**Hand-over after the customer visit: closed-loop stepper motor**

The customer sells small CNC routers and engravers under its own name. It wants a hybrid stepper motor with a built-in encoder, made for it under contract, so that an axis that loses steps is noticed and corrected. Its drive already exists. Volume is 30,000 motors a year.

**Performance**
- Two phases, 1.8° a step, 1.3 N m holding torque at 4 A a phase
- Turns up to 3,000 rpm unloaded on the drive's 36 V
- Encoder: 5,000 pulses a turn and an index, 5 V, differential
- Rotor inertia at most 350 g cm²
- Shaft load: 75 N sideways, 20 mm from the mounting face, and 15 N along it either way

**Fit**
- NEMA 23 face: 57 mm square, pilot 38.1 mm (up to 0.05 under) by 1.6 mm, four 5 mm holes on a 47.14 mm square for M4 screws
- Shaft 8 mm h6, 21 mm long, with a flat 15 mm long and 0.5 mm deep
- At most 85 mm behind the mounting face. A guard stands there, so no cable may leave through the back
- The body stays within the 57 mm square, labels apart; the cable exit may stand out 16 mm on one side
- At most 1.0 kg with its leads
- Leads at least 0.3 m long: loose ends for power, a 15-pin three-row D-sub plug for the encoder

**Use**
- Indoors, up to 40 °C, in wood and plastic dust: IP40
- It may stand at full current for hours
- Cables get torn. The customer's technicians must be able to change one without disturbing shaft or bearings

The maker is a motor factory with press, winding, machining, grinding, moulding and electronics lines. Its suppliers cover extrusions, forgings, sintered and cast metal, springs, rubber, plating, painting, magnets, bearings and made-up cable.

## Design

## What 1.3 N m asks of a 57 mm square

Three limits pull against each other: torque, the 85 mm of length and the 350 g cm² of inertia. I choose a rotor of 35.02 mm with 28 mm of toothed iron. The torque then asks for a mean shear at the air gap of 1.3 / (2π × 0.0175² × 0.028) = 24 kPa, which a hybrid stepper reaches only with a very small gap. I set 0.09 mm, and much of the design serves that gap.

The side load is the other hard case. The bearing centres are 44 mm apart and the load acts 25.5 mm beyond the front one, so the front bearing carries 75 × 69.5 / 44 = 118 N and the rear one 43 N.

## Layouts that fit and layouts that don't

| Choice | Alternative | Why it loses |
|---|---|---|
| Rotor 35 mm | 30 mm | At the same shear it needs 38 mm of iron, so the motor grows from 75 to just over 85 mm |
| | 38 mm | Shorter, but inertia rises by (38/35)² to about 375 g cm² |
| Bearings inside the rings of coil ends | Bearings behind the coils | Adds at least 4.5 mm in front and 8.3 mm behind: 88 mm |
| Bare stack clamped between end caps | Stack in a 2 mm sleeve | Leaves 1.5 mm of back iron, where half a 5.4 mm pole neck needs 2.7 mm; the bare stack has 3.5 mm |
| Caps centred in the stator bore | Caps centred on the outside | The stamped outside isn't finished true to the bore, and the gap can't spare the error |
| Glass disc, 1,250 lines, interpolated by four | 5,000 lines | The line pitch at 15.9 mm radius falls from 0.08 to 0.02 mm |
| | Magnetic chip on the axis | Shorter, but its usual error of some tenths of a degree is several pulses of 0.072° |

## Teeth, magnet and copper

Fifty rotor teeth and two phases give 200 steps. Eight stator poles stand 45° apart, which is 6.25 tooth pitches, so each pole is a quarter pitch on from the last.

The rotor has two 14 mm cores with a neodymium ring between them, so one core is north and the other south. They must sit half a tooth pitch apart. Each sheet has a key tab with the teeth a quarter pitch off it; turning one core over gives the half pitch, and one die serves both. The shaft is stainless steel 303, because a magnetic shaft would short the ring.

Each pole has 22 turns of 0.7 mm wire. Four coils in series hold 8.8 m, which is 0.0172 × 8.8 / 0.385 = 0.39 Ω. Both phases at 4 A lose about 13 W cold. The layers nest and leave a lane of 2.4 mm between neighbouring coils for a 1.5 mm winding needle.

## Holding a 0.09 mm gap

The bore is honed as a stack, and the rotor is ground on its own journals. Each cap has a 35.18 mm spigot in the 35.2 mm bore, 0.01 mm of play a side, turned together with its bearing pocket. I estimate 0.05 mm of air left at the worst offset, to be tested.

The side load bends the shaft by only about 0.002 mm between the bearings, taking the 10.5 mm seat as the section. At the front bearing the stress is 75 × 25.5 / 50.3 = 38 MPa; torsion adds 13 MPa.

The bearings are 608s. The front one's 118 N and a 30 N axial preload make an equivalent load of about 130 N. At 3,000 rpm a rating of 3.3 kN then gives (3300/130)³ million turns, some 90,000 hours before grease life counts.

## One fixed end for rotor and encoder

A wave washer in the front cap, squeezed by 0.7 mm at 43 N/mm, pushes the rotor back with 30 N. A 15 N pull therefore can't lift the rear bearing off its floor. The stack is true only to 0.25 mm, so a shim picked for each motor holds the washer's height within 0.1 mm, or 26 to 34 N.

The encoder takes its position from that rear end. The disc's hub stops on a shaft step, and the reader's board stands on a bracket on the rear cap. The gap from disc to reader is 0.8 mm whatever the stack measures. At 3,000 rpm the signal is 50 × 5,000 = 250 kHz, which the reader and line driver must pass.

## Cables that can be changed

A ring-shaped board joins the sixteen coil ends and carries four power terminals. A window in the rear cap lies over them, so the power cable is soldered with the bearings closed in. The encoder cable plugs into its board. Both leave forwards along the side, under a cap that shuts a crimped collar on each cable between a wall and a rib. A rubber saddle seals them.

## Pieces, materials and processes

| Pieces | Material | Process and what it asks |
|---|---|---|
| End caps | Aluminium A380 | Die-cast: draft, and cored pockets for even walls; fits turned, holes drilled |
| 68 stator and 56 rotor sheets | Electrical steel M400-50A, 0.5 mm | Progressive die: 3.7 million sheets a year, with interlocks to hold the stacks |
| Insulators | PA6, heat-stabilised grade | Moulded, 0.8 mm liners |
| Shaft | Stainless steel 303 | Turned, knurled, milled, ground |
| Disc hub | Aluminium 6061-T6 | Turned; bore and disc seat in one chucking |
| Encoder bracket | PBT-GF30 | Moulded |
| Encoder cover, cable cap | PA6-GF30 | Moulded; brass inserts in the cover |
| Grommet | NBR | Moulded |
| Boards | FR4 | Etched; encoder board populated |
| Labels | PET | Die-cut |

Bearings, magnet, washer, shims, wire, code disc, reader, connectors, screws and made-up cables are bought.

## Building and opening it

1. Stack and hone the stator, push in the insulators, wind the coils, solder the ring board.
2. Press rear core, magnet and front core on the shaft. The press stops at 10 kN, 13 MPa on the magnet. Grind the rim and press on the bearings.
3. With the front cap flange down, add shim, washer, stator, rotor and rear cap, then four M3 × 50 tie screws. Magnetise the rotor in the closed motor, so that it isn't drawn to the bore while it goes in.
4. Fit bracket, hub with disc, encoder board, grommet, cables, cover and cable cap.

To change a cable, take off the cable cap and the cover; shaft and bearings stay put.

## Check against the brief

| Target | Verdict |
|---|---|
| 1.3 N m at 4 A | To be tested: estimated at 1.3 to 1.4 N m, with no margin if the sheets pack to only 97 % |
| 1.8° a step, two phases | Met |
| 3,000 rpm unloaded at 36 V | To be tested; torque falls well before that speed. Each phase then generates about 1.3 / (4√2) × 314 = 72 V, twice the supply, so the customer must say whether its drive can advance the current, and the inductance has to be worked out |
| 5,000 pulses and index | Met: 1,250 × 4. The line driver for the 5 V differential signal isn't in the model yet; the encoder board must gain it |
| Inertia 350 g cm² | Met: about 320 (cores 291, magnet 17, the rest 11) |
| 75 N and 15 N on the shaft | Strength and preload met: 38 MPa in bending, trebled for the sharp shoulder, is 114 MPa against a fatigue limit of about 240 MPa; at least 26 N against 15 N; the air gap under this load is to be tested |
| NEMA 23 face and shaft | Met: pilot 38.08 mm, shaft 7.995 mm |
| 85 mm long, no cable at the back | Met: 75 mm |
| Within 57 mm square, exit 16 mm | Met: exit 14 mm |
| 1.0 kg | Met by calculation: 0.9 kg |
| Leads 0.3 m with plug | Met: the shorter is about 0.35 m |
| IP40 | To be tested; the gap round the shaft is 0.5 mm, with a shielded bearing behind it |
| Hours at full current, 40 °C | To be tested: the winding may reach about 120 °C |
| Cable change | Met, though the power cable has to be soldered |

Weak spots, of which the first two stay open:
- The torque depends on tight stacks. If it falls short, cores and stack must grow; the inertia leaves room for 2 mm of iron.
- The insulators' ageing at 120 °C needs proof before release; failing that, they must change to a plastic such as PPS.
- The disc can sit 0.025 mm off centre, which is 0.09° of error once a turn, a little over one pulse.
- The bearings can't be changed in the field, since the magnetised rotor would snatch at the bore.

design.py (build123d, millimetres) builds the pieces and their assembly, and ends with product, the parts list, where each made piece names the folder of its shop programs. Its other words: bodies: what moves as one, the first standing still; joins: how the copies of a body hold; joints: a tree, each at 0 in the pose drawn; flexible: thin and springy; cables: drawn only; order: each copy with the way it comes from, and how far; show: about six seconds of the product at work; in_place: wound, tied or threaded where it sits; yearly: how many are made in a year; spec: the ratings, loads, sizes and flows of such a product; drives: what moves each axis. Part 1 of 2:

FILE: design.py
"""Closed-loop hybrid stepper motor: NEMA 23, two phases, 1.8 degrees, 1.3 N m, 5,000-pulse encoder."""
import math

from build123d import *


# Frame
FRAME = 57
RELIEF_AT, RELIEF_R, EDGE_R = 19, 4.5, 1.5
FRONT_L, STACK_L, REAR_L, COVER_L = 10.5, 34, 11.5, 19
DRAFT, FINE_DRAFT, CORE_DRAFT, POCKET_DRAFT = 1, 0.5, 2, 4
LEAD_IN, FLOOR_R = 0.3, 0.5

# NEMA 23 mounting face
EAR_T, EAR_R, EAR_BLEND = 5, 3, 0.8
MOUNT_PITCH, MOUNT_D = 47.14, 5  # NEMA 23 hole pattern
PILOT_D, PILOT_H = 38.08, 1.6  # NEMA 23 pilot, 38.1 to 0.05 under
SHAFT_HOLE_D = 9

# Tie screws and cover screws, M3, one of each beside every corner relief
SCREW_OUT, SCREW_SIDE = 25, 15.8
M3, M3_CLEAR, M25, M25_CLEAR, M25_CORE = 3, 3.4, 2.5, 2.9, 2.05
TIE_NOTCH_W, TIE_NOTCH_DEPTH = 7.5, 3
TIE_SCREW_L = 50

# Inside of the end caps
ROOM_D, FRONT_ROOM, REAR_ROOM = 53.4, 6, 9.8
BOSS_D, SPIGOT_D, SPIGOT_H = 36, 35.18, 1
KIDNEY_R, KIDNEY_W, KIDNEY_ARC, KIDNEY_DEPTH, KIDNEYS = 14.3, 2.8, 26, 6, 6
BEARING_BORE, BEARING_D, BEARING_W, INNER_RING_D = 8, 22, 7, 12.5  # 608 bearing
BALL_TRACK_R, BALL_D = 7.5, 4
POCKET_D = 22.01  # H7
# The wave washer gives 43 N/mm: squeezed by 0.7 it presses with 30 N, twice the axial load, at 860 MPa.
WAVE_D, WAVE_BORE, WAVE_T, WAVE_H, WAVES, WAVE_GAP = 22, 16.4, 0.25, 1.2, 3, 6  # as fitted; the gap is in degrees
WAVE_SQUEEZE = 0.2  # drawn so far into the shim; free, it stands 1.9 high
SHIM_D, SHIM_BORE, SHIM_T = 21.8, 16.1, 0.3  # DIN 988 16 x 22, from none to 0.6, to hold the washer's height within 0.1
NOTCH_W, WINDOW_AT, SILL_H = 12, 21.5, 4.5
REGISTER_D, REGISTER_H, REAR_HOLE_D = 48.4, 0.8, 16
REAR_EDGE = 0.6

# Stator
SHEET = 0.5
POLES, POLE_TEETH, ROTOR_TEETH = 8, 6, 50
TOOTH_PITCH, HALF_POLE = 360 / ROTOR_TEETH, 180 / POLES
BORE_D, TOOTH_GAP, STATOR_TOOTH_H = 35.2, 1.45, 0.7  # half-round gaps leave teeth that widen to their roots
NECK_W, SHOE_AT, YOKE_AT, YOKE_SIDE, SLOT_MOUTH = 5.4, 19.5, 25, 7.8, 2
LOCK_D, LOCK_H, LOCK_TIGHT = 2, 0.25, 0.02  # interlocks
STATOR_SHEETS = round(STACK_L / SHEET)  # nominal: the die gauges the strip and adds or drops a sheet, so every stack is true to 0.25

# Insulators, coils and connection board
LINER_T, LINER_PLAY, LINER_L, LINER_MOUTH = 0.8, 0.05, 16.8, 2.8
RIM_D, RIM_T, FRONT_RIM_H, REAR_RIM_H = 52.4, 0.85, 5.6, 7.3  # the rear rim holds the board 1.9 clear of the coils
POST_ANGLES, POST_W = (80, 170, 305), 3
WIRE_D, WIRE_PITCH, LAYER_TURNS = 0.7, 0.76, (4, 4, 4, 4, 3, 3)  # bare and enamelled; 22 turns, 0.45 ohm a phase with board and cable
TURNS_A_LAYER, LAYERS = max(LAYER_TURNS), len(LAYER_TURNS)
LAYER_PITCH = WIRE_PITCH * math.sin(math.radians(60))  # the layers nest, which leaves a lane of 2.4 for a needle of 1.5
COIL_AT, COIL_SIDE, COIL_END, COIL_R = 20.9, 4.1, 1.2, 0.75  # innermost turn
START_AT, CLIMB_BOW, CLIMB_R, FOLD_L = 24.35, 0.18, 3, 2.5
WIRE_SLOT_H, WIRE_SLOT_MOUTH = 1.6, 1.4
RING_D, RING_BORE, RING_T, LEAD_SLOT_W, LAND_IN, LAND_HOLE_D = 52.2, 37.6, 0.8, 1, 1.85, 0.8
TERMINAL_AT, TERMINAL_SIDE, TERMINAL_PITCH, TERMINAL_HOLE_D = 23.5, -1.2, 2.2, 1.2

ROTOR_D, ROTOR_TOOTH_H, CORE_L, CORE_BORE = 35.02, 0.7, 14, 10.5
TAB_W, TAB_AT = 2.98, 4.35  # each sheet's key, in the shaft's keyway
TOOTH_OFFSET = TOOTH_PITCH / 4  # from the key: the front core is turned over, which sets the cores half a tooth apart
ROTOR_LOCK_R, ROTOR_LOCKS = 11, 5
MAGNET_D, MAGNET_BORE, MAGNET_T = 33, 10.7, 2
CORE_SHEETS, ROTOR_L = round(CORE_L / SHEET), 2 * CORE_L + MAGNET_T
ROTOR_END_GAP = 0.5  # to the rear spigot; the 1.5 left at the front takes up the three stacks' tolerances
ROTOR_REAR = -FRONT_L - STACK_L + SPIGOT_H + ROTOR_END_GAP
ROTOR_FRONT = ROTOR_REAR + ROTOR_L
BEARING_END = 8.5  # beyond each face of the stack
FRONT_POCKET, REAR_POCKET = BEARING_END + WAVE_H + SHIM_T, BEARING_END

# Shaft: the rear core, both bearings and the disc's hub each stop on a shoulder
SHAFT_D, SHAFT_OUT, SHAFT_CHAMFER = 7.995, 21, 0.5  # 8 h6
JOURNAL_D, TAIL_D = 8.005, 4.99  # 8 k5, 5 g6
SEAT_D = 10.52  # a straight knurl, whose crests rise to 10.6, bites in the cores' punched bores; drawn plain
COLLAR_D, SEAT_LEAD_L, KEYWAY_W, KEYWAY_AT = 12.3, 1.5, 3, 4.25
FRONT_SHOULDER, REAR_SHOULDER = -FRONT_L + BEARING_END - BEARING_W, -FRONT_L - STACK_L - BEARING_END + BEARING_W
SHAFT_END, CENTRE_DEPTH = -65.5, 2
FLAT_L, FLAT_DEPTH, TAIL_FLAT_L = 15, 0.5, 6

# Encoder; heights are from the rear end cap's register
BRACKET_D, BRACKET_H, BRACKET_WALL, KEY_WINDOW_W = 46, 9.8, 1.6, 8
BRACKET_PILOT_D, BRACKET_PILOT_H, BRACKET_BORE, BRACKET_HOLE_D = 15.95, 1.5, 13.4, 2.7
BRACKET_SCREW_R, BRACKET_THREAD_L, BRACKET_DRILL_L = KIDNEY_R, 5.5, 7
BOARD_SCREW_R, BOARD_SCREW_ANGLE, BOARD_BOSS_D = 20.4, 45, 4.6
BOARD_PILOT_D, BOARD_PILOT_L, BOARD_HOLE_D = 1.75, 6, 2.4
PEG_D, PEG_HOLE_D, PEG_H, PEG_BOSS_D = 1.95, 2, 2.2, 2.8
PEG_R, PEG_ANGLES = 20.8, (150, 315)  # not opposite, so the board fits one way only
BOARD_T, BOARD_BORE = 1.6, 8
HUB_AT, HUB_D, HUB_BORE, HUB_L = 1.8, 12, 5, 4.4
SHAFT_STEP = -(FRONT_L + STACK_L + REAR_L + REGISTER_H + HUB_AT)  # the hub's seat, which sets the disc 0.8 from the reader
SET_SCREW_AT, SET_SCREW_L, SET_SCREW_KEY = 2.7, 4, 1.3
HUB_FLANGE_D, HUB_FLANGE_T, HUB_SPIGOT_D, HUB_SPIGOT_H = 18, 0.8, 9.96, 1.3
DISC_D, DISC_BORE, DISC_T, TRACK_R = 35, 10, 1, 15.9  # 1,250 lines of 0.08 mm pitch
READER = (3.4, 4, 1)
HEADER, HEADER_AT, WAYS, WAY_PITCH = (4.05, 13.25, 4.25), 17, 8, 1.25  # JST GH
HOUSING, HOUSING_IN = (5.7, 11.25, 2.8), 3.2  # JST GH
LATCH_W, LATCH_AT, LATCH_L, LATCH_H = 2, 2, 1.4, 0.35

# Encoder cover
COVER_WALL, COVER_EDGE_R, COVER_RIM_EDGE = 2, 0.5, 0.4
CROWN_D, CROWN_SLOPE = 38, 5
COVER_NOTCH_R, COVER_NOTCH_DEPTH = 3.5, 4
COVER_BOSS_R, COVER_HOLE_D, WINDOW_L = 5.2, 3.4, 15.2
INSERT_D, INSERT_L, INSERT_HOLE_L, INSERT_BOSS_W, INSERT_BOSS_AT = 3.5, 4, 5, 6.5, 22.2

# Cable cap
CAP_L, CAP_W, CAP_H, CAP_CORNER = 28.5, 28, 14, 7
LEDGE_H, HOOD_W, HOOD_TOP_W, HOOD_SLOPE = 5.5, 23.6, 17, 3.7
CAP_SCREWS, CAP_SCREW_SIDE, SCALLOP_D, CAP_EDGE_R = (4, 20), 11.25, 5.5, 0.5
CAP_SEAT_D, CAP_SEAT_H = 5, 6.1  # pads under the heads keep the screws' tips off the insulator
CAP_WALL, CAP_ROOM_W, CLAMP_L, CAP_RIB_AT, CAP_RIB_T = 1.6, 15.2, 3, 7, 1.2
CAP_PEG_D, CAP_PEG_AT, CAP_PEG_SIDE = 1.8, 7, 9
SADDLE_H, CABLE_GRIP, HOOK_T = 5.5, 0.6, 1.8
CABLE_H = 6.5
SIGNAL_D, SIGNAL_SIDE, POWER_D, POWER_SIDE = 6.8, 3.4, 5.8, -3.9
CRIMP_AT, CRIMP_L, CRIMP_PROUD, CRIMP_BITE = 3.2, 3, 0.45, 0.25
POWER_CORE_D, SIGNAL_CORE_D = 1.4, 0.9

# Blank labels
LABEL_T, LABEL_R = 0.1, 1.2
SIDE_LABEL, SIDE_LABEL_AT = (41, 16), -31.6
REAR_LABEL_TIP, REAR_LABEL_R, REAR_LABEL_AT = 17.5, 2.5, -5
TEST_LABEL_D, TEST_LABEL_AT = 8, 14.5

# Encoder plug: D-sub shell size E with three rows of five pins
PLUG_FLANGE, PLUG_BODY, PLUG_BODY_R = (34, 15, 3), (19, 14, 22), 3.5
JACK_PITCH, JACK_D, TOWER_D, TOWER_H, KNOB_L, KNOB_DISH_D = 25, 2.8, 6.5, 18, 18, 5
RELIEF_D, RELIEF_END_D, RELIEF_CORE_D, RELIEF_RIBS, RIB_PITCH, RIB_T = 13, 11.5, 9.5, 6, 3, 2
GRIPS, GRIP_PITCH, GRIP_L, GRIP_AT = 5, 1.8, 10, 16
PANEL_H, PANEL_DEPTH = 8.5, 0.4
SHELL, SHELL_R, SHELL_T, SHELL_ANGLE = (16.92, 8.36, 6), 2.5, 0.4, 80  # inside of a male size E shell
PIN_D, PIN_PITCH, ROW_PITCH = 0.76, 2.29, 1.98

ON_FLOOR = (Align.CENTER, Align.CENTER, Align.MIN)
HANGING = (Align.CENTER, Align.CENTER, Align.MAX)
OUTWARD = (Align.MIN, Align.CENTER)


def lean(height, degrees=DRAFT):
    return height * math.tan(math.radians(degrees))


def turned(point, degrees):
    c, s = math.cos(math.radians(degrees)), math.sin(math.radians(degrees))
    return (point[0] * c - point[1] * s, point[0] * s + point[1] * c)


def drafted(sketch, start, end, degrees=DRAFT):
    """The sketch extruded from one height to another, narrowing by the draft."""
    with BuildPart() as body:
        for face in sketch.faces():
            with BuildPart():
                prism = extrude(Pos(0, 0, start) * face, end - start, dir=(0, 0, 1))
                draft(prism.faces().filter_by(Plane.XY, reverse=True), Plane.XY.offset(start), math.copysign(degrees, end - start))
    return body.part


def floor_rounded(pocket, end):
    """The pocket's body with a fillet round its floor, which is its lowest (0) or highest (-1) face."""
    with BuildPart() as body:
        add(pocket)
        fillet(body.edges().group_by(Axis.Z)[end], FLOOR_R)
    return body.part


def frame_corners(inset=0.0):
    """Corners (x, y, radius) of the square frame with its four reliefs."""
    out, wall = FRAME / 2 - inset, RELIEF_AT - inset
    edge = EDGE_R - inset if inset < 1 else 1
    corner = [((out, wall), edge), ((wall, wall), RELIEF_R + inset), ((wall, out), edge)]
    return [(*turned(at, 90 * k), radius) for k in range(4) for at, radius in corner]


def frame_outline(inset=0.0):
    corners = frame_corners(inset)
    with BuildSketch() as outline:
        Polygon(*[c[:2] for c in corners], align=None)
        for x, y, radius in corners:
            fillet(outline.vertices().sort_by_distance((x, y, 0))[0], radius)
    return outline.sketch


def flange_outline(inset=0.0):
    with BuildSketch() as outline:
        RectangleRounded(FRAME - 2 * inset, FRAME - 2 * inset, EAR_R - inset)
    return outline.sketch


def tie_notches():
    """The tie screws' heads lie in these, below the mounting face."""
    with BuildSketch() as pattern:
        with PolarLocations(0, 4), Locations((SCREW_OUT + TIE_NOTCH_W / 2, SCREW_SIDE)):
            SlotCenterToCenter(TIE_NOTCH_W, TIE_NOTCH_W)
    return pattern.sketch


def pole_shoes(inset=0.0):
    with BuildSketch() as octagon:
        RegularPolygon(SHOE_AT + inset, POLES, major_radius=False, rotation=HALF_POLE)
    return octagon.sketch


def needle_ways():
    """The winding needle passes here, between an insulator's lips."""
    with BuildSketch() as pattern:
        with PolarLocations(SHOE_AT, POLES, HALF_POLE):
            Rectangle(LINER_MOUTH + 1, LINER_MOUTH, align=OUTWARD)
    return pattern.sketch


def slot_corners(inset=0.0):
    """One winding slot, lying about +X between two poles."""
    neck, shoe, yoke = NECK_W / 2 + inset, SHOE_AT + inset, YOKE_AT - inset
    side = [turned(p, -HALF_POLE) for p in ((shoe, neck), (yoke, neck), (yoke, YOKE_SIDE - lean(inset, HALF_POLE / 2)))]
    return [(shoe / math.cos(math.radians(HALF_POLE)), 0), *side, *[(x, -y) for x, y in reversed(side)]]


def slots(inset=0.0):
    with BuildSketch() as pattern:
        with PolarLocations(0, POLES, HALF_POLE):
            Polygon(*slot_corners(inset), align=None)
    return pattern.sketch


def room_section(depth):
    """The ring in an end cap that takes the coil ends; the stack's face is at 0."""
    inner, outer, narrows = BOSS_D / 2, ROOM_D / 2, lean(depth, CORE_DRAFT)
    with BuildSketch(Plane.XZ) as section:
        Polygon((inner, 0), (outer, 0), (outer - narrows, depth), (inner + narrows, depth), align=None)
        fillet(section.vertices().group_by(Axis.Y)[-1], FLOOR_R)
    return section.sketch


def pocket_section(depth):
    r = POCKET_D / 2
    with BuildSketch(Plane.XZ) as section:
        Polygon((0, -SPIGOT_H), (r + LEAD_IN, -SPIGOT_H), (r, LEAD_IN - SPIGOT_H), (r, depth), (0, depth), align=None)
    return section.sketch


def kidneys():
    """Cored pockets that keep the wall of a bearing boss even."""
    with BuildSketch() as pattern:
        with BuildLine(mode=Mode.PRIVATE):
            arc = CenterArc((0, 0), KIDNEY_R, -KIDNEY_ARC / 2, KIDNEY_ARC)
        with PolarLocations(0, KIDNEYS, 180 / KIDNEYS):
            SlotArc(arc, KIDNEY_W)
    return pattern.sketch


# Seen from the shaft, tie screws lie on the left of each side and cover screws on the right; from behind they change places.
LEFT_HOLES = [turned((SCREW_OUT, SCREW_SIDE), 90 * k) for k in range(4)]
RIGHT_HOLES = [turned((SCREW_OUT, -SCREW_SIDE), 90 * k) for k in range(4)]
MOUNT_HOLES = [turned((MOUNT_PITCH / 2, MOUNT_PITCH / 2), 90 * k) for k in range(4)]
ROTOR_LOCK_AT = [turned((ROTOR_LOCK_R, 0), 360 * k / ROTOR_LOCKS) for k in range(ROTOR_LOCKS)]
BRACKET_HOLES = [(BRACKET_SCREW_R, 0), (-BRACKET_SCREW_R, 0)]
BOARD_HOLES = [turned((BOARD_SCREW_R, 0), BOARD_SCREW_ANGLE + a) for a in (0, 180)]
BOARD_PEGS = [turned((PEG_R, 0), a) for a in PEG_ANGLES]
STATOR_GAP_ANGLES = [360 * p / POLES + (g - (POLE_TEETH - 2) / 2) * TOOTH_PITCH for p in range(POLES) for g in range(POLE_TEETH - 1)]
STATOR_GAP_R, ROTOR_GAP_R = BORE_D / 2 + STATOR_TOOTH_H - TOOTH_GAP / 2, ROTOR_D / 2 - ROTOR_TOOTH_H + TOOTH_GAP / 2
COIL_START = (START_AT, COIL_SIDE)
COIL_FINISH = (COIL_AT + (TURNS_A_LAYER - 0.5) * WIRE_PITCH, COIL_SIDE + (LAYERS - 1) * LAYER_PITCH)
LEADS = [Rot(Z=360 * k / POLES) * Pos(x, y) * Rot(Z=math.degrees(math.atan2(y, x))) for k in range(POLES) for x, y in (COIL_START, COIL_FINISH)]
LANDS = [tuple((lead * Pos(-LAND_IN, 0)).position)[:2] for lead in LEADS]
TERMINALS = [(TERMINAL_AT, TERMINAL_SIDE + (k - 1.5) * TERMINAL_PITCH) for k in range(4)]
INSERT_AT = CAP_SCREWS[1] - REAR_L
INSERT_FACE = FRAME / 2 - lean(CAP_SCREWS[1] + INSERT_D / 2)


def blended_reliefs():
    """The frame's shape behind the flange, flaring into an oversize plate from which the ears are cut."""
    with BuildPart() as body:
        add(drafted(frame_outline(), FRONT_L, 0))
        with Locations((0, 0, FRONT_L)):
            Box(2 * FRAME, 2 * FRAME, EAR_T, align=HANGING)
        fillet(body.faces().filter_by(Plane.XY).sort_by(Axis.Z)[1].inner_wires()[0].edges(), EAR_BLEND)
    return body.part


def make_front_end_cap():
    """Die-cast flange. The face on the stack is z = 0."""
    with BuildPart() as cap:
        add(drafted(flange_outline(), FRONT_L, 0))
        add(blended_reliefs(), mode=Mode.INTERSECT)
        with Locations((0, 0, FRONT_L)):
            Cylinder(PILOT_D / 2, PILOT_H, align=ON_FLOOR)
        Cylinder(SPIGOT_D / 2, SPIGOT_H, align=HANGING)
        levels = cap.edges().group_by(Axis.Z)
        chamfer(levels[0] + levels[-1], LEAD_IN)
        revolve(room_section(FRONT_ROOM), Axis.Z, mode=Mode.SUBTRACT)
        revolve(pocket_section(FRONT_POCKET), Axis.Z, mode=Mode.SUBTRACT)
        add(drafted(kidneys(), -SPIGOT_H, KIDNEY_DEPTH, POCKET_DRAFT), mode=Mode.SUBTRACT)
        add(floor_rounded(drafted(tie_notches(), FRONT_L, FRONT_L - TIE_NOTCH_DEPTH, POCKET_DRAFT), 0), mode=Mode.SUBTRACT)
        with Locations(*LEFT_HOLES):
            Hole(M3_CLEAR / 2)
        with Locations(*MOUNT_HOLES):
            Hole(MOUNT_D / 2)
        Hole(SHAFT_HOLE_D / 2)
    return cap.part


def terminal_window():
    """Open to the side and the back, over the power terminals. The wall below its sill carries the grommet."""
    top = REAR_L + 2 * REGISTER_H
    with BuildSketch() as outline:
        with Locations((WINDOW_AT, 0)):
            RectangleRounded(NOTCH_W, NOTCH_W + 2 * lean(top - SILL_H, CORE_DRAFT), EDGE_R, align=OUTWARD)
    return drafted(outline.sketch, top, SILL_H, CORE_DRAFT)


def rear_end_cap_body():
    """Die-cast bearing shield with the terminal window, before it is drilled. The face on the stack is z = 0."""
    with BuildPart() as cap:
        add(drafted(frame_outline(), 0, REAR_L))
        chamfer(cap.edges().group_by(Axis.Z)[-1], REAR_EDGE)
        with Locations((0, 0, REAR_L)):
            Cylinder(REGISTER_D / 2, REGISTER_H, align=ON_FLOOR)
        Cylinder(SPIGOT_D / 2, SPIGOT_H, align=HANGING)
        levels = cap.edges().group_by(Axis.Z)
        chamfer(levels[0] + levels[-1], LEAD_IN)
        revolve(room_section(REAR_ROOM), Axis.Z, mode=Mode.SUBTRACT)
        revolve(pocket_section(REAR_POCKET), Axis.Z, mode=Mode.SUBTRACT)
        add(drafted(kidneys(), -SPIGOT_H, KIDNEY_DEPTH, POCKET_DRAFT), mode=Mode.SUBTRACT)
        add(terminal_window(), mode=Mode.SUBTRACT)
    return cap.part


def make_rear_end_cap():
    with BuildPart() as cap:
        add(rear_end_cap_body())
        with Locations((0, 0, REAR_L + REGISTER_H)):
            CounterSinkHole(REAR_HOLE_D / 2, REAR_HOLE_D / 2 + LEAD_IN, counter_sink_angle=90)
            with Locations(*BRACKET_HOLES):
                Hole(M25 / 2, BRACKET_THREAD_L)
                Hole(M25_CORE / 2, BRACKET_DRILL_L)
        with Locations(*LEFT_HOLES, *RIGHT_HOLES):
            Hole(M3 / 2)
        with BuildSketch(Plane.YZ.offset(SHOE_AT)):
            with Locations((CAP_SCREW_SIDE, CAP_SCREWS[0]), (-CAP_SCREW_SIDE, CAP_SCREWS[0])):
                Circle(M25 / 2)
            with Locations((CAP_PEG_SIDE, CAP_PEG_AT), (-CAP_PEG_SIDE, CAP_PEG_AT)):
                Circle(PEG_HOLE_D / 2)
        extrude(amount=FRAME / 2 - SHOE_AT, mode=Mode.SUBTRACT)
    return cap.part


def notch_section(length):
    """The cable way through the cover's wall, open at the rim."""
    half, top = NOTCH_W / 2, NOTCH_W / 2 - lean(length, CORE_DRAFT)
    with BuildSketch(Plane.YZ.offset(SHOE_AT)) as section:
        Polygon((-half, 0), (half, 0), (top, length), (-top, length), align=None)
    return section.sketch


def stator_outline():
    with BuildSketch() as outline:
        add(frame_outline())
        Circle(BORE_D / 2, mode=Mode.SUBTRACT)
        add(slots(), mode=Mode.SUBTRACT)
        with PolarLocations(SHOE_AT, POLES, HALF_POLE):
            Rectangle(NECK_W, SLOT_MOUTH, mode=Mode.SUBTRACT)
        with Locations(*[Rot(Z=a) * Pos(STATOR_GAP_R - TOOTH_GAP / 2, 0) for a in STATOR_GAP_ANGLES]):
            SlotCenterToCenter(TOOTH_GAP, TOOTH_GAP, mode=Mode.SUBTRACT)
        with Locations(*LEFT_HOLES):
            Circle(M3_CLEAR / 2, mode=Mode.SUBTRACT)
    return outline.sketch


def rotor_outline():
    with BuildSketch() as outline:
        Circle(ROTOR_D / 2)
        Circle(CORE_BORE / 2, mode=Mode.SUBTRACT)
        with Locations((0, TAB_AT)):
            RectangleRounded(TAB_W, TAB_W, SHEET / 2, align=(Align.CENTER, Align.MIN))
        with PolarLocations(ROTOR_GAP_R + TOOTH_GAP / 2, ROTOR_TEETH, TOOTH_OFFSET):
            SlotCenterToCenter(TOOTH_GAP, TOOTH_GAP, mode=Mode.SUBTRACT)
    return outline.sketch


def lamination(outline, locks, last):
    """Half-sheared pegs press into the pits of the next sheet; the last sheet of a stack has holes for them."""
    with BuildPart() as sheet:
        extrude(outline, SHEET)
        with Locations(*locks):
            Cylinder(LOCK_D / 2, SHEET if last else LOCK_H, align=ON_FLOOR, mode=Mode.SUBTRACT)
            if not last:
                with Locations((0, 0, SHEET)):
                    Cylinder((LOCK_D + LOCK_TIGHT) / 2, LOCK_H, align=ON_FLOOR)
    return sheet.part


def make_stator_lamination():
    return lamination(stator_outline(), RIGHT_HOLES, last=False)


def make_stator_end_lamination():
    return lamination(stator_outline(), RIGHT_HOLES, last=True)


def make_rotor_lamination():
    return lamination(rotor_outline(), ROTOR_LOCK_AT, last=False)


def make_rotor_end_lamination():
    return lamination(rotor_outline(), ROTOR_LOCK_AT, last=True)


def insulator(height):
    """Eight pole covers with lips, an outer rim, and liners that reach to the middle of the stack."""
    wall = LINER_PLAY + LINER_T
    with BuildPart() as piece:
        with BuildSketch():
            Circle(RIM_D / 2)
        extrude(amount=height, taper=FINE_DRAFT)
        with Locations((0, 0, LINER_T)):
            Cone(RIM_D / 2 - RIM_T, RIM_D / 2 - RIM_T + lean(height, FINE_DRAFT), height, align=ON_FLOOR, mode=Mode.SUBTRACT)
        add(drafted(pole_shoes(wall), LINER_T, height, FINE_DRAFT))
        add(drafted(slots(LINER_PLAY), 0, -LINER_L, FINE_DRAFT))
        add(drafted(slots(wall), LINER_T, -LINER_L, FINE_DRAFT), mode=Mode.SUBTRACT)
        add(drafted(pole_shoes(), height, 0, FINE_DRAFT), mode=Mode.SUBTRACT)
        add(drafted(needle_ways(), height, -LINER_L, FINE_DRAFT), mode=Mode.SUBTRACT)
    return piece.part


def make_front_insulator():
    return insulator(FRONT_RIM_H)


def make_rear_insulator():
    """With three posts for the board, and a tapered slot behind each coil end, into which the winder wedges it."""
    with BuildPart() as piece:
        add(insulator(REAR_RIM_H))
        with BuildSketch(Plane.XY.offset(REAR_RIM_H)):
            with Locations(*[Rot(Z=a) * Pos(RIM_D / 2, 0) for a in POST_ANGLES]):
                Rectangle(POST_W, POST_W)
            Circle(RIM_D / 2 - lean(REAR_RIM_H, FINE_DRAFT), mode=Mode.INTERSECT)
            Circle(RIM_D / 2 - RIM_T + lean(REAR_RIM_H - LINER_T, FINE_DRAFT), mode=Mode.SUBTRACT)
        extrude(amount=RING_T)
        with BuildSketch(*[Plane(lead * Plane.YZ.location) for lead in LEADS]):
            root = REAR_RIM_H - WIRE_SLOT_H
            Polygon((-WIRE_D / 4, root), (WIRE_D / 4, root), (WIRE_SLOT_MOUTH / 2, REAR_RIM_H), (-WIRE_SLOT_MOUTH / 2, REAR_RIM_H), align=None)
        extrude(amount=3 * RIM_T, mode=Mode.SUBTRACT)
    return piece.part


def coil_corners():
    """The wire's way round the pole on +X, as (corner, bend radius); the stack's middle is z = 0.
    Each layer lies in the grooves of the one below, save at the rear end, where the turns cross to their next row or climb a layer."""
    top, lead = STACK_L / 2, STACK_L / 2 + REAR_RIM_H + RING_T + WIRE_D / 2
    first, last = [(place * Pos(-FOLD_L, 0, lead)).position for place in LEADS[:2]]
    rows = [COIL_AT + k * WIRE_PITCH for k in range(TURNS_A_LAYER)]
    turns = [(x + layer % 2 * WIRE_PITCH / 2, layer) for layer, count in enumerate(LAYER_TURNS) for x in sorted(rows[-count:], reverse=layer % 2 == 0)]
    way = [(first, 0), ((*COIL_START, lead), LEAD_SLOT_W / 2)]
    for (last_x, last_layer), (x, layer) in zip([(START_AT, 0), *turns], turns):
        side, radius, climb = COIL_SIDE + layer * LAYER_PITCH, COIL_R + layer * LAYER_PITCH, layer - last_layer
        rear, front = top + COIL_END + layer * WIRE_PITCH, -top - COIL_END - layer * LAYER_PITCH
        way.append(((last_x, side - climb * LAYER_PITCH, rear - climb * WIRE_PITCH), radius))
        if climb:
            way.append(((last_x + math.copysign(CLIMB_BOW, last_x - x), 0, rear), CLIMB_R))
        way += [((x, y, z), radius) for y, z in ((-side, rear), (-side, front), (side, front))]
    return [(Vector(at), radius) for at, radius in way + [((*COIL_FINISH, lead), LEAD_SLOT_W / 2), (last, 0)]]


def make_coil():
    """Magnet wire, needle-wound in place over both insulators, with its two ends folded through the board's slots on to their lands."""
    corners = coil_corners()
    edges, at = [], corners[0][0]
    for (before, _), (corner, radius), (after, _) in zip(corners, corners[1:], corners[2:]):
        way_in, way_out = (corner - before).normalized(), (after - corner).normalized()
        setback = lean(radius, way_in.get_angle(way_out) / 2)
        start, end = corner - way_in * setback, corner + way_out * setback
        edges += [Edge.make_line(at, start), Edge.make_tangent_arc(start, way_in, end)]
        at = end
    with BuildPart() as coil:
        with BuildSketch(Plane(edges[0] @ 0, z_dir=edges[0] % 0)):
            Circle(WIRE_D / 2)
        sweep(path=Wire([*edges, Edge.make_line(at, corners[-1][0])]))
    return coil.part


def make_connection_board():
    with BuildPart() as board:
        with BuildSketch():
            add(connection_board_outline())
            with Locations(*LANDS):
                Circle(LAND_HOLE_D / 2, mode=Mode.SUBTRACT)
            with Locations(*TERMINALS):
                Circle(TERMINAL_HOLE_D / 2, mode=Mode.SUBTRACT)
        extrude(amount=RING_T)
    return board.part


def connection_board_outline():
    """A ring, notched for the insulator's three posts, with an open slot for each coil end."""
    with BuildSketch() as outline:
        Circle(RING_D / 2)
        Circle(RING_BORE / 2, mode=Mode.SUBTRACT)
        with Locations(*[Rot(Z=a) * Pos(RIM_D / 2 - RIM_T - LEAD_IN, 0) for a in POST_ANGLES]):
            RectangleRounded(POST_W, POST_W + LEAD_IN, 0.5, align=OUTWARD, mode=Mode.SUBTRACT)
        with Locations(*LEADS), Locations((LEAD_SLOT_W, 0)):
            SlotCenterToCenter(2 * LEAD_SLOT_W, LEAD_SLOT_W, mode=Mode.SUBTRACT)
    return outline.sketch


def shaft_section():
    """(radius, z) from the output end to the encoder end; the mounting face is z = 0."""
    out, journal, seat, collar, tail = SHAFT_D / 2, JOURNAL_D / 2, SEAT_D / 2, COLLAR_D / 2, TAIL_D / 2
    return [(out - SHAFT_CHAMFER, SHAFT_OUT), (out, SHAFT_OUT - SHAFT_CHAMFER), (out, 0), (journal, -1), (journal, FRONT_SHOULDER),
            (seat - LEAD_IN, FRONT_SHOULDER), (seat, FRONT_SHOULDER - SEAT_LEAD_L), (seat, ROTOR_REAR), (collar, ROTOR_REAR), (collar, REAR_SHOULDER),
            (journal, REAR_SHOULDER), (journal, SHAFT_STEP + SHAFT_CHAMFER), (journal - LEAD_IN, SHAFT_STEP),
            (tail, SHAFT_STEP), (tail, SHAFT_END + LEAD_IN), (tail - LEAD_IN, SHAFT_END)]


def make_shaft():
    with BuildPart() as shaft:
        with BuildSketch(Plane.XZ):
            Polygon((0, SHAFT_END), *reversed(shaft_section()), (0, SHAFT_OUT), align=None)
        revolve(axis=Axis.Z)
        with Locations((0, 0, SHAFT_OUT)):
            Cone(0, lean(CENTRE_DEPTH, 30), CENTRE_DEPTH, align=HANGING, mode=Mode.SUBTRACT)
        with Locations((0, SHAFT_D / 2 - FLAT_DEPTH, SHAFT_OUT)):
            Box(SHAFT_D, 1, FLAT_L, align=(Align.CENTER, Align.MIN, Align.MAX), mode=Mode.SUBTRACT)
        with Locations((0, TAIL_D / 2 - FLAT_DEPTH, SHAFT_END)):
            Box(TAIL_D, 1, TAIL_FLAT_L, align=(Align.CENTER, Align.MIN, Align.MIN), mode=Mode.SUBTRACT)
        with BuildSketch(Plane.ZX.offset(KEYWAY_AT)):
            with Locations(((FRONT_SHOULDER + ROTOR_REAR) / 2, 0)):
                SlotCenterToCenter(FRONT_SHOULDER - ROTOR_REAR, KEYWAY_W)
        extrude(amount=COLLAR_D / 2, mode=Mode.SUBTRACT)
    return shaft.part


def ring(outside, bore, height, edge=0.0):
    with BuildPart() as piece:
        Cylinder(outside / 2, height, align=ON_FLOOR)
        Hole(bore / 2)
        if edge:
            chamfer(piece.edges().filter_by(GeomType.CIRCLE), edge)
    return piece.part


def make_magnet():
    return ring(MAGNET_D, MAGNET_BORE, MAGNET_T, LEAD_IN)


def make_shim():
    return ring(SHIM_D, SHIM_BORE, SHIM_T)


def make_bearing_inner_ring():
    with BuildPart() as inner:
        add(ring(INNER_RING_D, BEARING_BORE, BEARING_W, LEAD_IN))
        with Locations((0, 0, BEARING_W / 2)):
            Torus(BALL_TRACK_R, BALL_D / 2 + 0.02, mode=Mode.SUBTRACT)
    return inner.part


def make_bearing_outer_ring():
    """Outer ring with its row of balls and two shields."""
    shield_d, shield_depth = 19, 0.3
    with BuildPart() as outer:
        add(ring(BEARING_D, INNER_RING_D + 0.2, BEARING_W, LEAD_IN))
        with Locations((0, 0, 0), (0, 0, BEARING_W)):
            Cylinder(shield_d / 2, 2 * shield_depth, mode=Mode.SUBTRACT)
        with Locations((0, 0, BEARING_W / 2)):
            Torus(BALL_TRACK_R, BALL_D / 2)
    return outer.part


def make_wave_washer():
    """A split ring that clings in the bearing pocket and keeps the shim there."""
    rise, steps = WAVE_H + WAVE_SQUEEZE - WAVE_T, 6
    with BuildPart() as washer:
        for half_wave in range(2 * WAVES):
            for step in range(steps + 1):
                phase = half_wave + step / steps
                with BuildSketch(Plane.XZ.rotated((0, 0, (360 - WAVE_GAP) * phase / (2 * WAVES)))):
                    with Locations((WAVE_BORE / 2, rise * (1 - math.cos(math.pi * phase)) / 2)):
                        Rectangle((WAVE_D - WAVE_BORE) / 2, WAVE_T, align=Align.MIN)
            loft()
    return washer.part


def peg(diameter):
    """A moulded dowel with a lead-in; its root lies below z = 0."""
    with BuildPart() as dowel:
        with Locations((0, 0, PEG_H)):
            Cylinder(diameter / 2, PEG_H + 1, align=HANGING)
        chamfer(dowel.edges().group_by(Axis.Z)[-1], LEAD_IN)
    return dowel.part


def make_encoder_bracket():
    dowel = peg(PEG_D)
    with BuildPart() as bracket:
        with BuildSketch():
            Circle(BRACKET_D / 2)
        extrude(amount=BRACKET_H, taper=DRAFT)
        # A key reaches the hub's set screw through two windows in the wall.
        with BuildSketch(mode=Mode.PRIVATE) as room:
            Circle(BRACKET_D / 2 - BRACKET_WALL)
            Rectangle(KEY_WINDOW_W, FRAME)
        add(floor_rounded(drafted(room.sketch, BRACKET_H, BRACKET_WALL), 0), mode=Mode.SUBTRACT)
        with Locations(*BOARD_HOLES):
            Cone(BOARD_BOSS_D / 2 + lean(BRACKET_H), BOARD_BOSS_D / 2, BRACKET_H, align=ON_FLOOR)
            with Locations((0, 0, BRACKET_H)):
                Cone(BOARD_PILOT_D / 2 - lean(BOARD_PILOT_L, FINE_DRAFT), BOARD_PILOT_D / 2, BOARD_PILOT_L, align=HANGING, mode=Mode.SUBTRACT)
        with Locations(*BOARD_PEGS):
            Cone(PEG_BOSS_D / 2 + lean(BRACKET_H), PEG_BOSS_D / 2, BRACKET_H, align=ON_FLOOR)
            with Locations((0, 0, BRACKET_H)):
                add(dowel)
        Cylinder(BRACKET_PILOT_D / 2, BRACKET_PILOT_H, align=HANGING)
        chamfer(bracket.edges().group_by(Axis.Z)[0], LEAD_IN)
        Cone(BRACKET_BORE / 2, BRACKET_BORE / 2 + lean(2 * BRACKET_WALL), 2 * BRACKET_WALL, mode=Mode.SUBTRACT)
        with Locations(*BRACKET_HOLES):
            Hole(BRACKET_HOLE_D / 2)
    return bracket.part


def hub_section():
    """(radius, z) of the outside, from the motor's side to the disc's."""
    seat = HUB_L + HUB_FLANGE_T
    top = seat + HUB_SPIGOT_H
    return [(HUB_D / 2 - LEAD_IN, 0), (HUB_D / 2, LEAD_IN), (HUB_D / 2, HUB_L), (HUB_FLANGE_D / 2, HUB_L), (HUB_FLANGE_D / 2, seat),
            (HUB_SPIGOT_D / 2, seat), (HUB_SPIGOT_D / 2, top - LEAD_IN), (HUB_SPIGOT_D / 2 - LEAD_IN, top)]


def make_disc_hub():
    top, bore = hub_section()[-1][1], HUB_BORE / 2
    with BuildPart() as hub:
        with BuildSketch(Plane.XZ):
            Polygon(*hub_section(), (bore + LEAD_IN, top), (bore, top - LEAD_IN), (bore, LEAD_IN), (bore + LEAD_IN, 0), align=None)
        revolve(axis=Axis.Z)
        with BuildSketch(Plane.XZ):
            with Locations((0, SET_SCREW_AT)):
                Circle(M25 / 2)
        extrude(amount=HUB_D, mode=Mode.SUBTRACT)
    return hub.part


def make_code_disc():
    return ring(DISC_D, DISC_BORE, DISC_T)


def make_encoder_board():
    with BuildPart() as board:
        Cylinder(BRACKET_D / 2, BOARD_T, align=ON_FLOOR)
        Hole(BOARD_BORE / 2)
        with Locations(*BOARD_HOLES):
            Hole(BOARD_HOLE_D / 2)
        with Locations(*BOARD_PEGS):
            Hole(PEG_HOLE_D / 2)
    return board.part


def make_optical_reader():
    with BuildPart() as reader:
        Box(*READER, align=HANGING)
    return reader.part


def make_encoder_header():
    """JST GH side-entry socket, its mouth toward +X, with a keyway and the latch's window in the roof."""
    with BuildPart() as header:
        Box(*HEADER, align=ON_FLOOR)
        with BuildSketch(Plane.YZ.offset(HEADER[0] / 2)):
            with Locations((0, HEADER[2] / 2)):
                add(housing_section())
        extrude(amount=-HOUSING_IN, mode=Mode.SUBTRACT)
        with Locations((HEADER[0] / 2 - HOUSING_IN + LATCH_AT - LATCH_L / 2, 0, HEADER[2])):
            Box(LATCH_L + 0.1, LATCH_W + 0.2, 1, align=HANGING, mode=Mode.SUBTRACT)
    return header.part


def housing_section():
    with BuildSketch() as section:
        Rectangle(*HOUSING[1:])
        with Locations((0, HOUSING[2] / 2)):
            Rectangle(2 * LATCH_W, 2 * LATCH_H)
    return section.sketch


def make_crimp_housing():
    """JST GH plug on the inner end of the encoder cable."""
    with BuildPart() as housing:
        with BuildSketch(Plane.YZ):
            add(housing_section())
        extrude(amount=HOUSING[0])
        with BuildSketch(Plane.XZ):
            with Locations((LATCH_AT, HOUSING[2] / 2 + LATCH_H)):
                Polygon((-LATCH_L, 0), (0, 0), (0, LATCH_H), align=None)
        extrude(amount=LATCH_W / 2, both=True)
        with BuildSketch(Plane.YZ.offset(HOUSING[0])):
            with GridLocations(WAY_PITCH, 0, WAYS, 1):
                Rectangle(1, 1.4)
        extrude(amount=-1.5, mode=Mode.SUBTRACT)
    return housing.part


def corner_patches(radius):
    """A patch round each cover screw that runs out to the frame's edge."""
    with BuildSketch() as pattern:
        with PolarLocations(0, 4), Locations((SCREW_OUT - radius, SCREW_SIDE - radius)):
            RectangleRounded(4 * radius, 4 * radius, radius, align=Align.MIN)
    return pattern.sketch


def crowned(sketch, height, edge_r):
    """The drafted sketch under a shallow cone with a flat, round top."""
    with BuildPart() as body:
        add(drafted(sketch, 0, height + 1))
        with BuildSketch(Plane.XZ):
            Polygon((0, -1), (FRAME, -1), (FRAME, height - lean(FRAME - CROWN_D / 2, CROWN_SLOPE)), (CROWN_D / 2, height), (0, height), align=None)
        revolve(axis=Axis.Z, mode=Mode.INTERSECT)
        sides = body.faces().filter_by_position(Axis.Z, 1, 0.75 * height)
        fillet(sides.edges().filter_by_position(Axis.Z, 0.75 * height, height), edge_r)
    return body.part


def make_encoder_cover():
    """Moulded cup with a crowned back. The rim is z = 0."""
    inset, depth, seat = lean(REAR_L), COVER_L - COVER_WALL, COVER_L - COVER_NOTCH_DEPTH
    with BuildPart() as cover:
        add(crowned(frame_outline(inset), COVER_L, COVER_EDGE_R))
        chamfer(cover.edges().group_by(Axis.Z)[0], COVER_RIM_EDGE)
        with BuildSketch(mode=Mode.PRIVATE) as room:
            add(frame_outline(inset + COVER_WALL))
            add(corner_patches(COVER_BOSS_R), mode=Mode.SUBTRACT)
        add(crowned(room.sketch, depth, FLOOR_R), mode=Mode.SUBTRACT)
        # Two bosses carry the brass inserts for the cable cap.
        with BuildSketch(mode=Mode.PRIVATE) as bosses:
            with Locations((INSERT_BOSS_AT, CAP_SCREW_SIDE), (INSERT_BOSS_AT, -CAP_SCREW_SIDE)):
                RectangleRounded(FRAME / 2 - 1 - INSERT_BOSS_AT, INSERT_BOSS_W, 1, align=OUTWARD)
        add(drafted(bosses.sketch, depth, INSERT_AT - INSERT_BOSS_W / 2, FINE_DRAFT))
        with Locations(Plane.YZ.offset(INSERT_FACE - INSERT_HOLE_L)):
            with Locations((CAP_SCREW_SIDE, INSERT_AT), (-CAP_SCREW_SIDE, INSERT_AT)):
                Cylinder(INSERT_D / 2, INSERT_HOLE_L + 1, align=ON_FLOOR, mode=Mode.SUBTRACT)
        add(drafted(corner_patches(COVER_NOTCH_R), COVER_L, seat), mode=Mode.SUBTRACT)
        with Locations(*LEFT_HOLES):
            Cone(COVER_HOLE_D / 2 + lean(seat, FINE_DRAFT), COVER_HOLE_D / 2, seat, align=ON_FLOOR, mode=Mode.SUBTRACT)
        extrude(notch_section(WINDOW_L), FRAME / 2 - SHOE_AT, mode=Mode.SUBTRACT)
    return cover.part


# The cable cap and the grommet lie on the motor's drafted side: x runs to the rear from the stack, y down, z outward.
SIDE_SEAT = Plane.XY.rotated((0, DRAFT, 0))
CABLE_SEATS = [(-SIGNAL_SIDE, SIGNAL_D), (-POWER_SIDE, POWER_D)]


def make_cable_cap():
    base, half, dowel = Plane.XY.offset(-1), CAP_W / 2, peg(CAP_PEG_D)
    middle, span = sum(CAP_SCREWS) / 2, CAP_SCREWS[1] - CAP_SCREWS[0] - SCALLOP_D - 2 * CAP_WALL
    with BuildPart() as cap:
        with BuildSketch(base):
            Polygon((0, -half), (CAP_L - CAP_CORNER, -half), (CAP_L, CAP_CORNER - half), (CAP_L, half - CAP_CORNER),
                    (CAP_L - CAP_CORNER, half), (0, half), align=None)
        extrude(amount=CAP_H + 1, taper=DRAFT)
        with BuildSketch(Plane.YZ):
            Polygon((HOOD_W / 2, LEDGE_H), (half, LEDGE_H), (half, CAP_H), (HOOD_TOP_W / 2, CAP_H), align=None)
            mirror(about=Plane.YZ)
        extrude(amount=CAP_L, mode=Mode.SUBTRACT)
        with BuildSketch(Plane.XZ):
            Polygon((CAP_L, LEDGE_H), (CAP_L, CAP_H), (CAP_L - HOOD_SLOPE, CAP_H), align=None)
        extrude(amount=half, both=True, mode=Mode.SUBTRACT)
        fillet(cap.edges().group_by(Axis.Z)[-1], CAP_EDGE_R)
        # The room for the cores follows the hood.
        for height, rear in ((-1, 0), (LEDGE_H, lean(LEDGE_H + 1)), (CAP_H - CAP_WALL, HOOD_SLOPE - 0.6)):
            narrows = lean(height + 1)
            with BuildSketch(Plane.XY.offset(height)):
                with Locations((CLAMP_L + narrows, 0)):
                    Rectangle(CAP_L - CAP_WALL - CLAMP_L - rear - narrows, CAP_ROOM_W - 2 * narrows, align=OUTWARD)
        loft(ruled=True, mode=Mode.SUBTRACT)
        for width, height in ((CAP_W, LEDGE_H), ((HOOD_W + HOOD_TOP_W) / 2, CAP_H - 2)):
            with BuildSketch(base):
                with Locations((middle, 0)):
                    RectangleRounded(span, width - 2 * CAP_WALL, 0.8)
            extrude(amount=height - CAP_WALL + 1, taper=DRAFT, mode=Mode.SUBTRACT)
        # The crimp collars are shut in between the front wall, which takes a pull, and a rib, which takes a push.
        with BuildSketch(mode=Mode.PRIVATE) as rib:
            with Locations((CAP_RIB_AT, 0)):
                Rectangle(CAP_RIB_T, CAP_ROOM_W + FLOOR_R)
        add(drafted(rib.sketch, CAP_H - CAP_WALL, CABLE_H, FINE_DRAFT))
        # Two arches press the cables on to the grommet's saddle.
        extrude(clamp_section(), CAP_RIB_AT + CAP_RIB_T, mode=Mode.SUBTRACT)
        with Locations(*[(x, y, CAP_SEAT_H) for x in CAP_SCREWS for y in (CAP_SCREW_SIDE, -CAP_SCREW_SIDE)]):
            Cylinder(CAP_SEAT_D / 2, CAP_SEAT_H - LEDGE_H, align=HANGING)
            Cone(SCALLOP_D / 2, SCALLOP_D / 2 + lean(CAP_H, FINE_DRAFT), CAP_H, align=ON_FLOOR, mode=Mode.SUBTRACT)
            Cone(M25_CLEAR / 2 - lean(CAP_SEAT_H + 1, FINE_DRAFT), M25_CLEAR / 2, CAP_SEAT_H + 1, align=HANGING, mode=Mode.SUBTRACT)
        split(bisect_by=SIDE_SEAT)
        with Locations((CAP_PEG_AT, CAP_PEG_SIDE), (CAP_PEG_AT, -CAP_PEG_SIDE)):
            add(dowel, rotation=(180, 0, 0))
    return cap.part


def saddle_section():
    with BuildSketch() as section:
        with Locations((0, -1)):
            Trapezoid(CAP_ROOM_W, SADDLE_H + 1, 90 - DRAFT, align=(Align.CENTER, Align.MIN))
    return section.sketch


def clamp_section():
    with BuildSketch(Plane.YZ) as section:
        add(saddle_section())
        for side, d in CABLE_SEATS:
            with Locations((side, CABLE_H)):
                Circle(d / 2)
                Rectangle(d, d / 2, align=(Align.CENTER, Align.MAX))
    return section.sketch


def make_grommet():
    """A saddle under both cables. It lies on the end cap's wall, and its hook wedges in the window, over the sill."""
    with BuildPart() as grommet:
        with BuildSketch(Plane.YZ):
            add(saddle_section())
            for side, d in CABLE_SEATS:
                with Locations((side, CABLE_H + CABLE_GRIP)):
                    Circle(d / 2, mode=Mode.SUBTRACT)
        extrude(amount=SILL_H + HOOK_T)
        with Locations((CLAMP_L, 0, HOOK_T)):
            Box(CAP_L, CAP_W, CAP_H, align=(Align.MIN, Align.CENTER, Align.MIN), mode=Mode.SUBTRACT)
        split(bisect_by=SIDE_SEAT)
        with BuildSketch(Plane.XY.offset(-HOOK_T)):
            with Locations((SILL_H, 0)):
                Rectangle(HOOK_T, NOTCH_W + 2 * lean(HOOK_T, CORE_DRAFT), align=OUTWARD)
        extrude(amount=HOOK_T)
    return grommet.part


def crimp_collar(cable_d):
    """A brass sleeve, crimped to a hexagon that bites into the cable's jacket."""
    with BuildPart() as collar:
        with BuildSketch(Plane.YZ):
            RegularPolygon(cable_d / 2 + CRIMP_PROUD, 6, major_radius=False, rotation=30)
            Circle(cable_d / 2 - CRIMP_BITE, mode=Mode.SUBTRACT)
        extrude(amount=CRIMP_L)
    return collar.part


def make_power_cable_collar():
    return crimp_collar(POWER_D)


def make_encoder_cable_collar():
    return crimp_collar(SIGNAL_D)


def make_side_label():
    with BuildPart() as film:
        with BuildSketch():
            RectangleRounded(*SIDE_LABEL, LABEL_R)
        extrude(amount=LABEL_T)
    return film.part


def make_rear_label():
    """The warning triangle."""
    with BuildPart() as film:
        with BuildSketch() as outline:
            RegularPolygon(REAR_LABEL_TIP, 3)
            fillet(outline.vertices(), REAR_LABEL_R)
        extrude(amount=LABEL_T)
    return film.part


def make_test_label():
    with BuildPart() as film:
        Cylinder(TEST_LABEL_D / 2, LABEL_T, align=ON_FLOOR)
    return film.part


def pan_screw(d, length):
    """Cross-recessed pan head screw, ISO 7045 or, at 2.2, thread-forming."""
    head_d, head_h = {3: (5.6, 2.4), 2.5: (5, 2.1), 2.2: (4.2, 1.8)}[d]
    with BuildPart() as screw:
        Cylinder(head_d / 2, head_h, align=ON_FLOOR)
        fillet(screw.edges().group_by(Axis.Z)[-1], 0.55 * head_h)
        Cylinder(d / 2, length, align=HANGING)
        chamfer(screw.edges().group_by(Axis.Z)[0], 0.12 * d)
        for plane in (Plane.XZ, Plane.YZ):
            with BuildSketch(plane):
                Polygon((-d / 6, head_h / 4), (d / 6, head_h / 4), (d / 2, head_h), (-d / 2, head_h), align=None)
            extrude(amount=d / 10, both=True, mode=Mode.SUBTRACT)
    return screw.part


def make_set_screw():
    with BuildPart() as screw:
        Cylinder(M25 / 2, SET_SCREW_L, align=HANGING)
        chamfer(screw.edges().group_by(Axis.Z)[0], 0.12 * M25)
        with BuildSketch():
            RegularPolygon(SET_SCREW_KEY / 2, 6, major_radius=False)
        extrude(amount=-1.5, mode=Mode.SUBTRACT)
    return screw.part


def make_insert():
    with BuildPart() as insert:
        Cylinder(INSERT_D / 2, INSERT_L, align=HANGING)
        Hole(M25 / 2)
    return insert.part


PLUG_L = PLUG_BODY[2] + RELIEF_RIBS * RIB_PITCH


def make_plug_hood():
    """The moulded body of the encoder plug. Its front is z = 0 and the cable leaves along +Z."""
    with BuildPart() as hood:
        with BuildSketch():
            RectangleRounded(*PLUG_BODY[:2], PLUG_BODY_R)
        extrude(amount=PLUG_BODY[2])
        fillet(hood.edges().group_by(Axis.Z)[-1], 1.5)
        with BuildSketch():
            RectangleRounded(*PLUG_FLANGE[:2], 2)
        extrude(amount=PLUG_FLANGE[2])
        with GridLocations(JACK_PITCH, 0, 2, 1):
            Cylinder(TOWER_D / 2, TOWER_H, align=ON_FLOOR)
            Hole(JACK_D / 2)
            with Locations((0, 0, TOWER_H)):
                Cylinder(TOWER_D / 2 + 0.2, KNOB_L, align=ON_FLOOR, mode=Mode.SUBTRACT)
        with Locations(*[(0, side * PLUG_BODY[1] / 2, GRIP_AT + (k - GRIPS // 2) * GRIP_PITCH) for side in (1, -1) for k in range(GRIPS)]):
            Box(GRIP_L, 1, GRIP_PITCH / 2, mode=Mode.SUBTRACT)
        with Locations(*[(0, side * PLUG_BODY[1] / 2, PLUG_FLANGE[2]) for side in (1, -1)]):
            Box(GRIP_L, 2 * PANEL_DEPTH, PANEL_H, align=ON_FLOOR, mode=Mode.SUBTRACT)
        Cylinder(RELIEF_CORE_D / 2, PLUG_L, align=ON_FLOOR)
        for k in range(RELIEF_RIBS):
            with Locations((0, 0, PLUG_L - k * RIB_PITCH)):
                Cylinder((RELIEF_END_D + (RELIEF_D - RELIEF_END_D) * k / (RELIEF_RIBS - 1)) / 2, RIB_T, align=HANGING)
        with Locations((0, 0, PLUG_L)):
            Hole(SIGNAL_D / 2, RIB_PITCH)
    return hood.part

def make_plug_shell():
    """D-sub size E shell with its 15 pins."""
    radius = SHELL_R + SHELL_T
    rounded_off = lean(radius, 90 - SHELL_ANGLE / 2) - radius
    with BuildPart() as shell:
        with BuildSketch() as outside:
            Trapezoid(SHELL[0] + 2 * (SHELL_T + rounded_off), SHELL[1] + 2 * SHELL_T, SHELL_ANGLE)
            fillet(outside.vertices(), radius)
        extrude(amount=-SHELL[2])
        offset(amount=-SHELL_T, openings=shell.faces().sort_by(Axis.Z)[0])
        with Locations(*[((k - 2 + (0.25 if row else -0.25)) * PIN_PITCH, row * ROW_PITCH) for row in (-1, 0, 1) for k in range(5)]):
            Cylinder(PIN_D / 2, SHELL[2] - 1, align=HANGING)
    return shell.part


def make_plug_thumbscrew():
    """Captive 4-40 jack screw with a slotted plastic knob."""
    with BuildPart() as screw:
        Cylinder(TOWER_D / 2, KNOB_L, align=ON_FLOOR)
        fillet(screw.edges().filter_by(GeomType.CIRCLE), 0.5)
        Cylinder(JACK_D / 2, TOWER_H + 3, align=HANGING)
        with Locations((0, 0, KNOB_L)):
            Cylinder(KNOB_DISH_D / 2, PANEL_DEPTH, align=HANGING, mode=Mode.SUBTRACT)
            Box(0.8, TOWER_D - 2, 1.4, align=HANGING, mode=Mode.SUBTRACT)
    return screw.part


# Places. MOTOR has z along the shaft from the mounting face and x toward the cable cap; FRONT and REAR look outward from the stack.
MOTOR = Location(Plane((0, 0, FRAME / 2), x_dir=(0, -1, 0), z_dir=(1, 0, 0)))
FLIP = Rot(180, 0, 0)
FRONT = MOTOR * Pos(0, 0, -FRONT_L)
STACK = FRONT * Pos(0, 0, -STACK_L)
REAR = STACK * FLIP
COVER = REAR * Pos(0, 0, REAR_L)
ENCODER = COVER * Pos(0, 0, REGISTER_H)
BOARD = ENCODER * Pos(0, 0, BRACKET_H)
SOCKET = BOARD * Pos(HEADER_AT + HEADER[0] / 2 - HOUSING_IN, 0, BOARD_T + HEADER[2] / 2)
SIDE = REAR * Location(Plane((FRAME / 2, 0, 0), x_dir=(0, 0, 1), z_dir=(1, 0, 0)))
CORES = [MOTOR * Pos(0, 0, ROTOR_REAR), MOTOR * Pos(0, 0, ROTOR_FRONT) * Rot(Y=180)]
BEARINGS = [MOTOR * Pos(0, 0, FRONT_SHOULDER), MOTOR * Pos(0, 0, REAR_SHOULDER) * FLIP]
PLUG = Pos(-50, -140, 7.15) * Rot(Z=4) * Rot(Y=18) * Rot(Z=90)

if __name__ == "__main__":
    stator_sheet, rotor_sheet, rotor_end = make_stator_lamination(), make_rotor_lamination(), make_rotor_end_lamination()
    coil, inner_ring, outer_ring = make_coil(), make_bearing_inner_ring(), make_bearing_outer_ring()
    tie_screw, cover_screw, cap_screw = pan_screw(M3, TIE_SCREW_L), pan_screw(M3, 20), pan_screw(M25, 10)
    bracket_screw, board_screw, insert, thumbscrew = pan_screw(M25, 6), pan_screw(2.2, 6.5), make_insert(), make_plug_thumbscrew()
    assembly = Compound(children=[
        FRONT * make_front_end_cap(),  # Front end cap-1
        REAR * make_rear_end_cap(),  # Rear end cap-1
        *[STACK * Pos(0, 0, k * SHEET) * stator_sheet for k in range(STATOR_SHEETS - 1)],  # Stator lamination
        FRONT * Pos(0, 0, -SHEET) * make_stator_end_lamination(),  # Stator end lamination-1
        FRONT * make_front_insulator(),  # Front insulator-1
        REAR * make_rear_insulator(),  # Rear insulator-1
        *[REAR * Pos(0, 0, -STACK_L / 2) * Rot(Z=360 * k / POLES) * coil for k in range(POLES)],  # Coil
        REAR * Pos(0, 0, REAR_RIM_H) * make_connection_board(),  # Connection board-1
        MOTOR * make_shaft(),  # Shaft-1
        *[core * Pos(0, 0, k * SHEET) * rotor_sheet for core in CORES for k in range(CORE_SHEETS - 1)],  # Rotor lamination
        *[core * Pos(0, 0, CORE_L - SHEET) * rotor_end for core in CORES],  # Rotor end lamination
        MOTOR * Pos(0, 0, ROTOR_REAR + CORE_L) * make_magnet(),  # Magnet-1
        *[place * inner_ring for place in BEARINGS],  # Bearing inner ring
        *[place * outer_ring for place in BEARINGS],  # Bearing outer ring
        FRONT * Pos(0, 0, BEARING_END) * make_wave_washer(),  # Wave washer-1
        FRONT * Pos(0, 0, BEARING_END + WAVE_H) * make_shim(),  # Shim-1
        *[MOTOR * Pos(*at, -TIE_NOTCH_DEPTH) * tie_screw for at in LEFT_HOLES],  # Tie screw
        ENCODER * make_encoder_bracket(),  # Encoder bracket-1
        *[ENCODER * Pos(*at, BRACKET_WALL) * bracket_screw for at in BRACKET_HOLES],  # Bracket screw
        ENCODER * Pos(0, 0, HUB_AT) * make_disc_hub(),  # Disc hub-1
        ENCODER * Pos(0, FLAT_DEPTH - TAIL_D / 2 - SET_SCREW_L, HUB_AT + SET_SCREW_AT) * Rot(X=90) * make_set_screw(),  # Set screw-1
        ENCODER * Pos(0, 0, HUB_AT + HUB_L + HUB_FLANGE_T) * make_code_disc(),  # Code disc-1
        BOARD * make_encoder_board(),  # Encoder board-1
        BOARD * Pos(-TRACK_R, 0) * make_optical_reader(),  # Optical reader-1
        BOARD * Pos(HEADER_AT, 0, BOARD_T) * make_encoder_header(),  # Encoder header-1
        SOCKET * make_crimp_housing(),  # Crimp housing-1
        *[BOARD * Pos(*at, BOARD_T) * board_screw for at in BOARD_HOLES],  # Board screw
        COVER * make_encoder_cover(),  # Encoder cover-1
        *[COVER * Pos(INSERT_FACE, y, INSERT_AT) * Rot(Y=90) * insert for y in (CAP_SCREW_SIDE, -CAP_SCREW_SIDE)],  # Insert
        *[COVER * Pos(*at, COVER_L - COVER_NOTCH_DEPTH) * cover_screw for at in LEFT_HOLES],  # Cover screw
        SIDE * make_grommet(),  # Grommet-1
        SIDE * Pos(CRIMP_AT, -POWER_SIDE, CABLE_H) * make_power_cable_collar(),  # Power cable collar-1
        SIDE * Pos(CRIMP_AT, -SIGNAL_SIDE, CABLE_H) * make_encoder_cable_collar(),  # Encoder cable collar-1
        SIDE * make_cable_cap(),  # Cable cap-1
        *[SIDE * Pos(x, y, CAP_SEAT_H) * cap_screw for x in CAP_SCREWS for y in (CAP_SCREW_SIDE, -CAP_SCREW_SIDE)],  # Cap screw
        Pos(SIDE_LABEL_AT, 0, FRAME) * make_side_label(),  # Side label-1
        COVER * Pos(REAR_LABEL_AT, 0, COVER_L) * make_rear_label(),  # Rear label-1
        COVER * Pos(TEST_LABEL_AT, 0, COVER_L) * make_test_label(),  # Test label-1
        PLUG * make_plug_hood(),  # Plug hood-1
        PLUG * make_plug_shell(),  # Plug shell-1
        *[PLUG * Pos(x, 0, TOWER_H) * thumbscrew for x in (JACK_PITCH / 2, -JACK_PITCH / 2)],  # Plug thumbscrew
    ])


def copies(name, count, first=1):
    return [f"{name}-{k}" for k in range(first, first + count)]


def put(names, way, travel):
    return {"put": [names] if isinstance(names, str) else names, "from": way, "travel": travel}


def stacked(sheets, way):
    return [{"put": sheets[:1]}, *[put(sheet, way, 5) for sheet in sheets[1:]]]


def interlocked(sheets):
    return [[a, b, "press"] for a, b in zip(sheets, sheets[1:])]


def made(folder, material, finish, **more):
    return {"folder": folder, "material": material, "finish": finish, **more}


def spot(place, at, way):
    """A cable's point and direction, given in a place's own axes."""
    origin = (place * Pos(*at)).position
    return ["housing", list(origin), list((place * Pos(*at) * Pos(*way)).position - origin)]


def knot(start, points, end):
    """A cable's way through free points; at each it runs along the arc through its neighbours."""
    row, way = [Vector(*p) for p in (start[1], *points, end[1])], []
    for before, at, after in zip(row, row[1:], row[2:]):
        back, on = at - before, after - at
        way.append(["housing", list(at), list((back / back.length ** 2 + on / on.length ** 2).normalized())])
    return [start, *way, end]


def cable(d, colour, *through):
    return {"d": d, "finish": f"{colour} plastic", "through": list(through)}
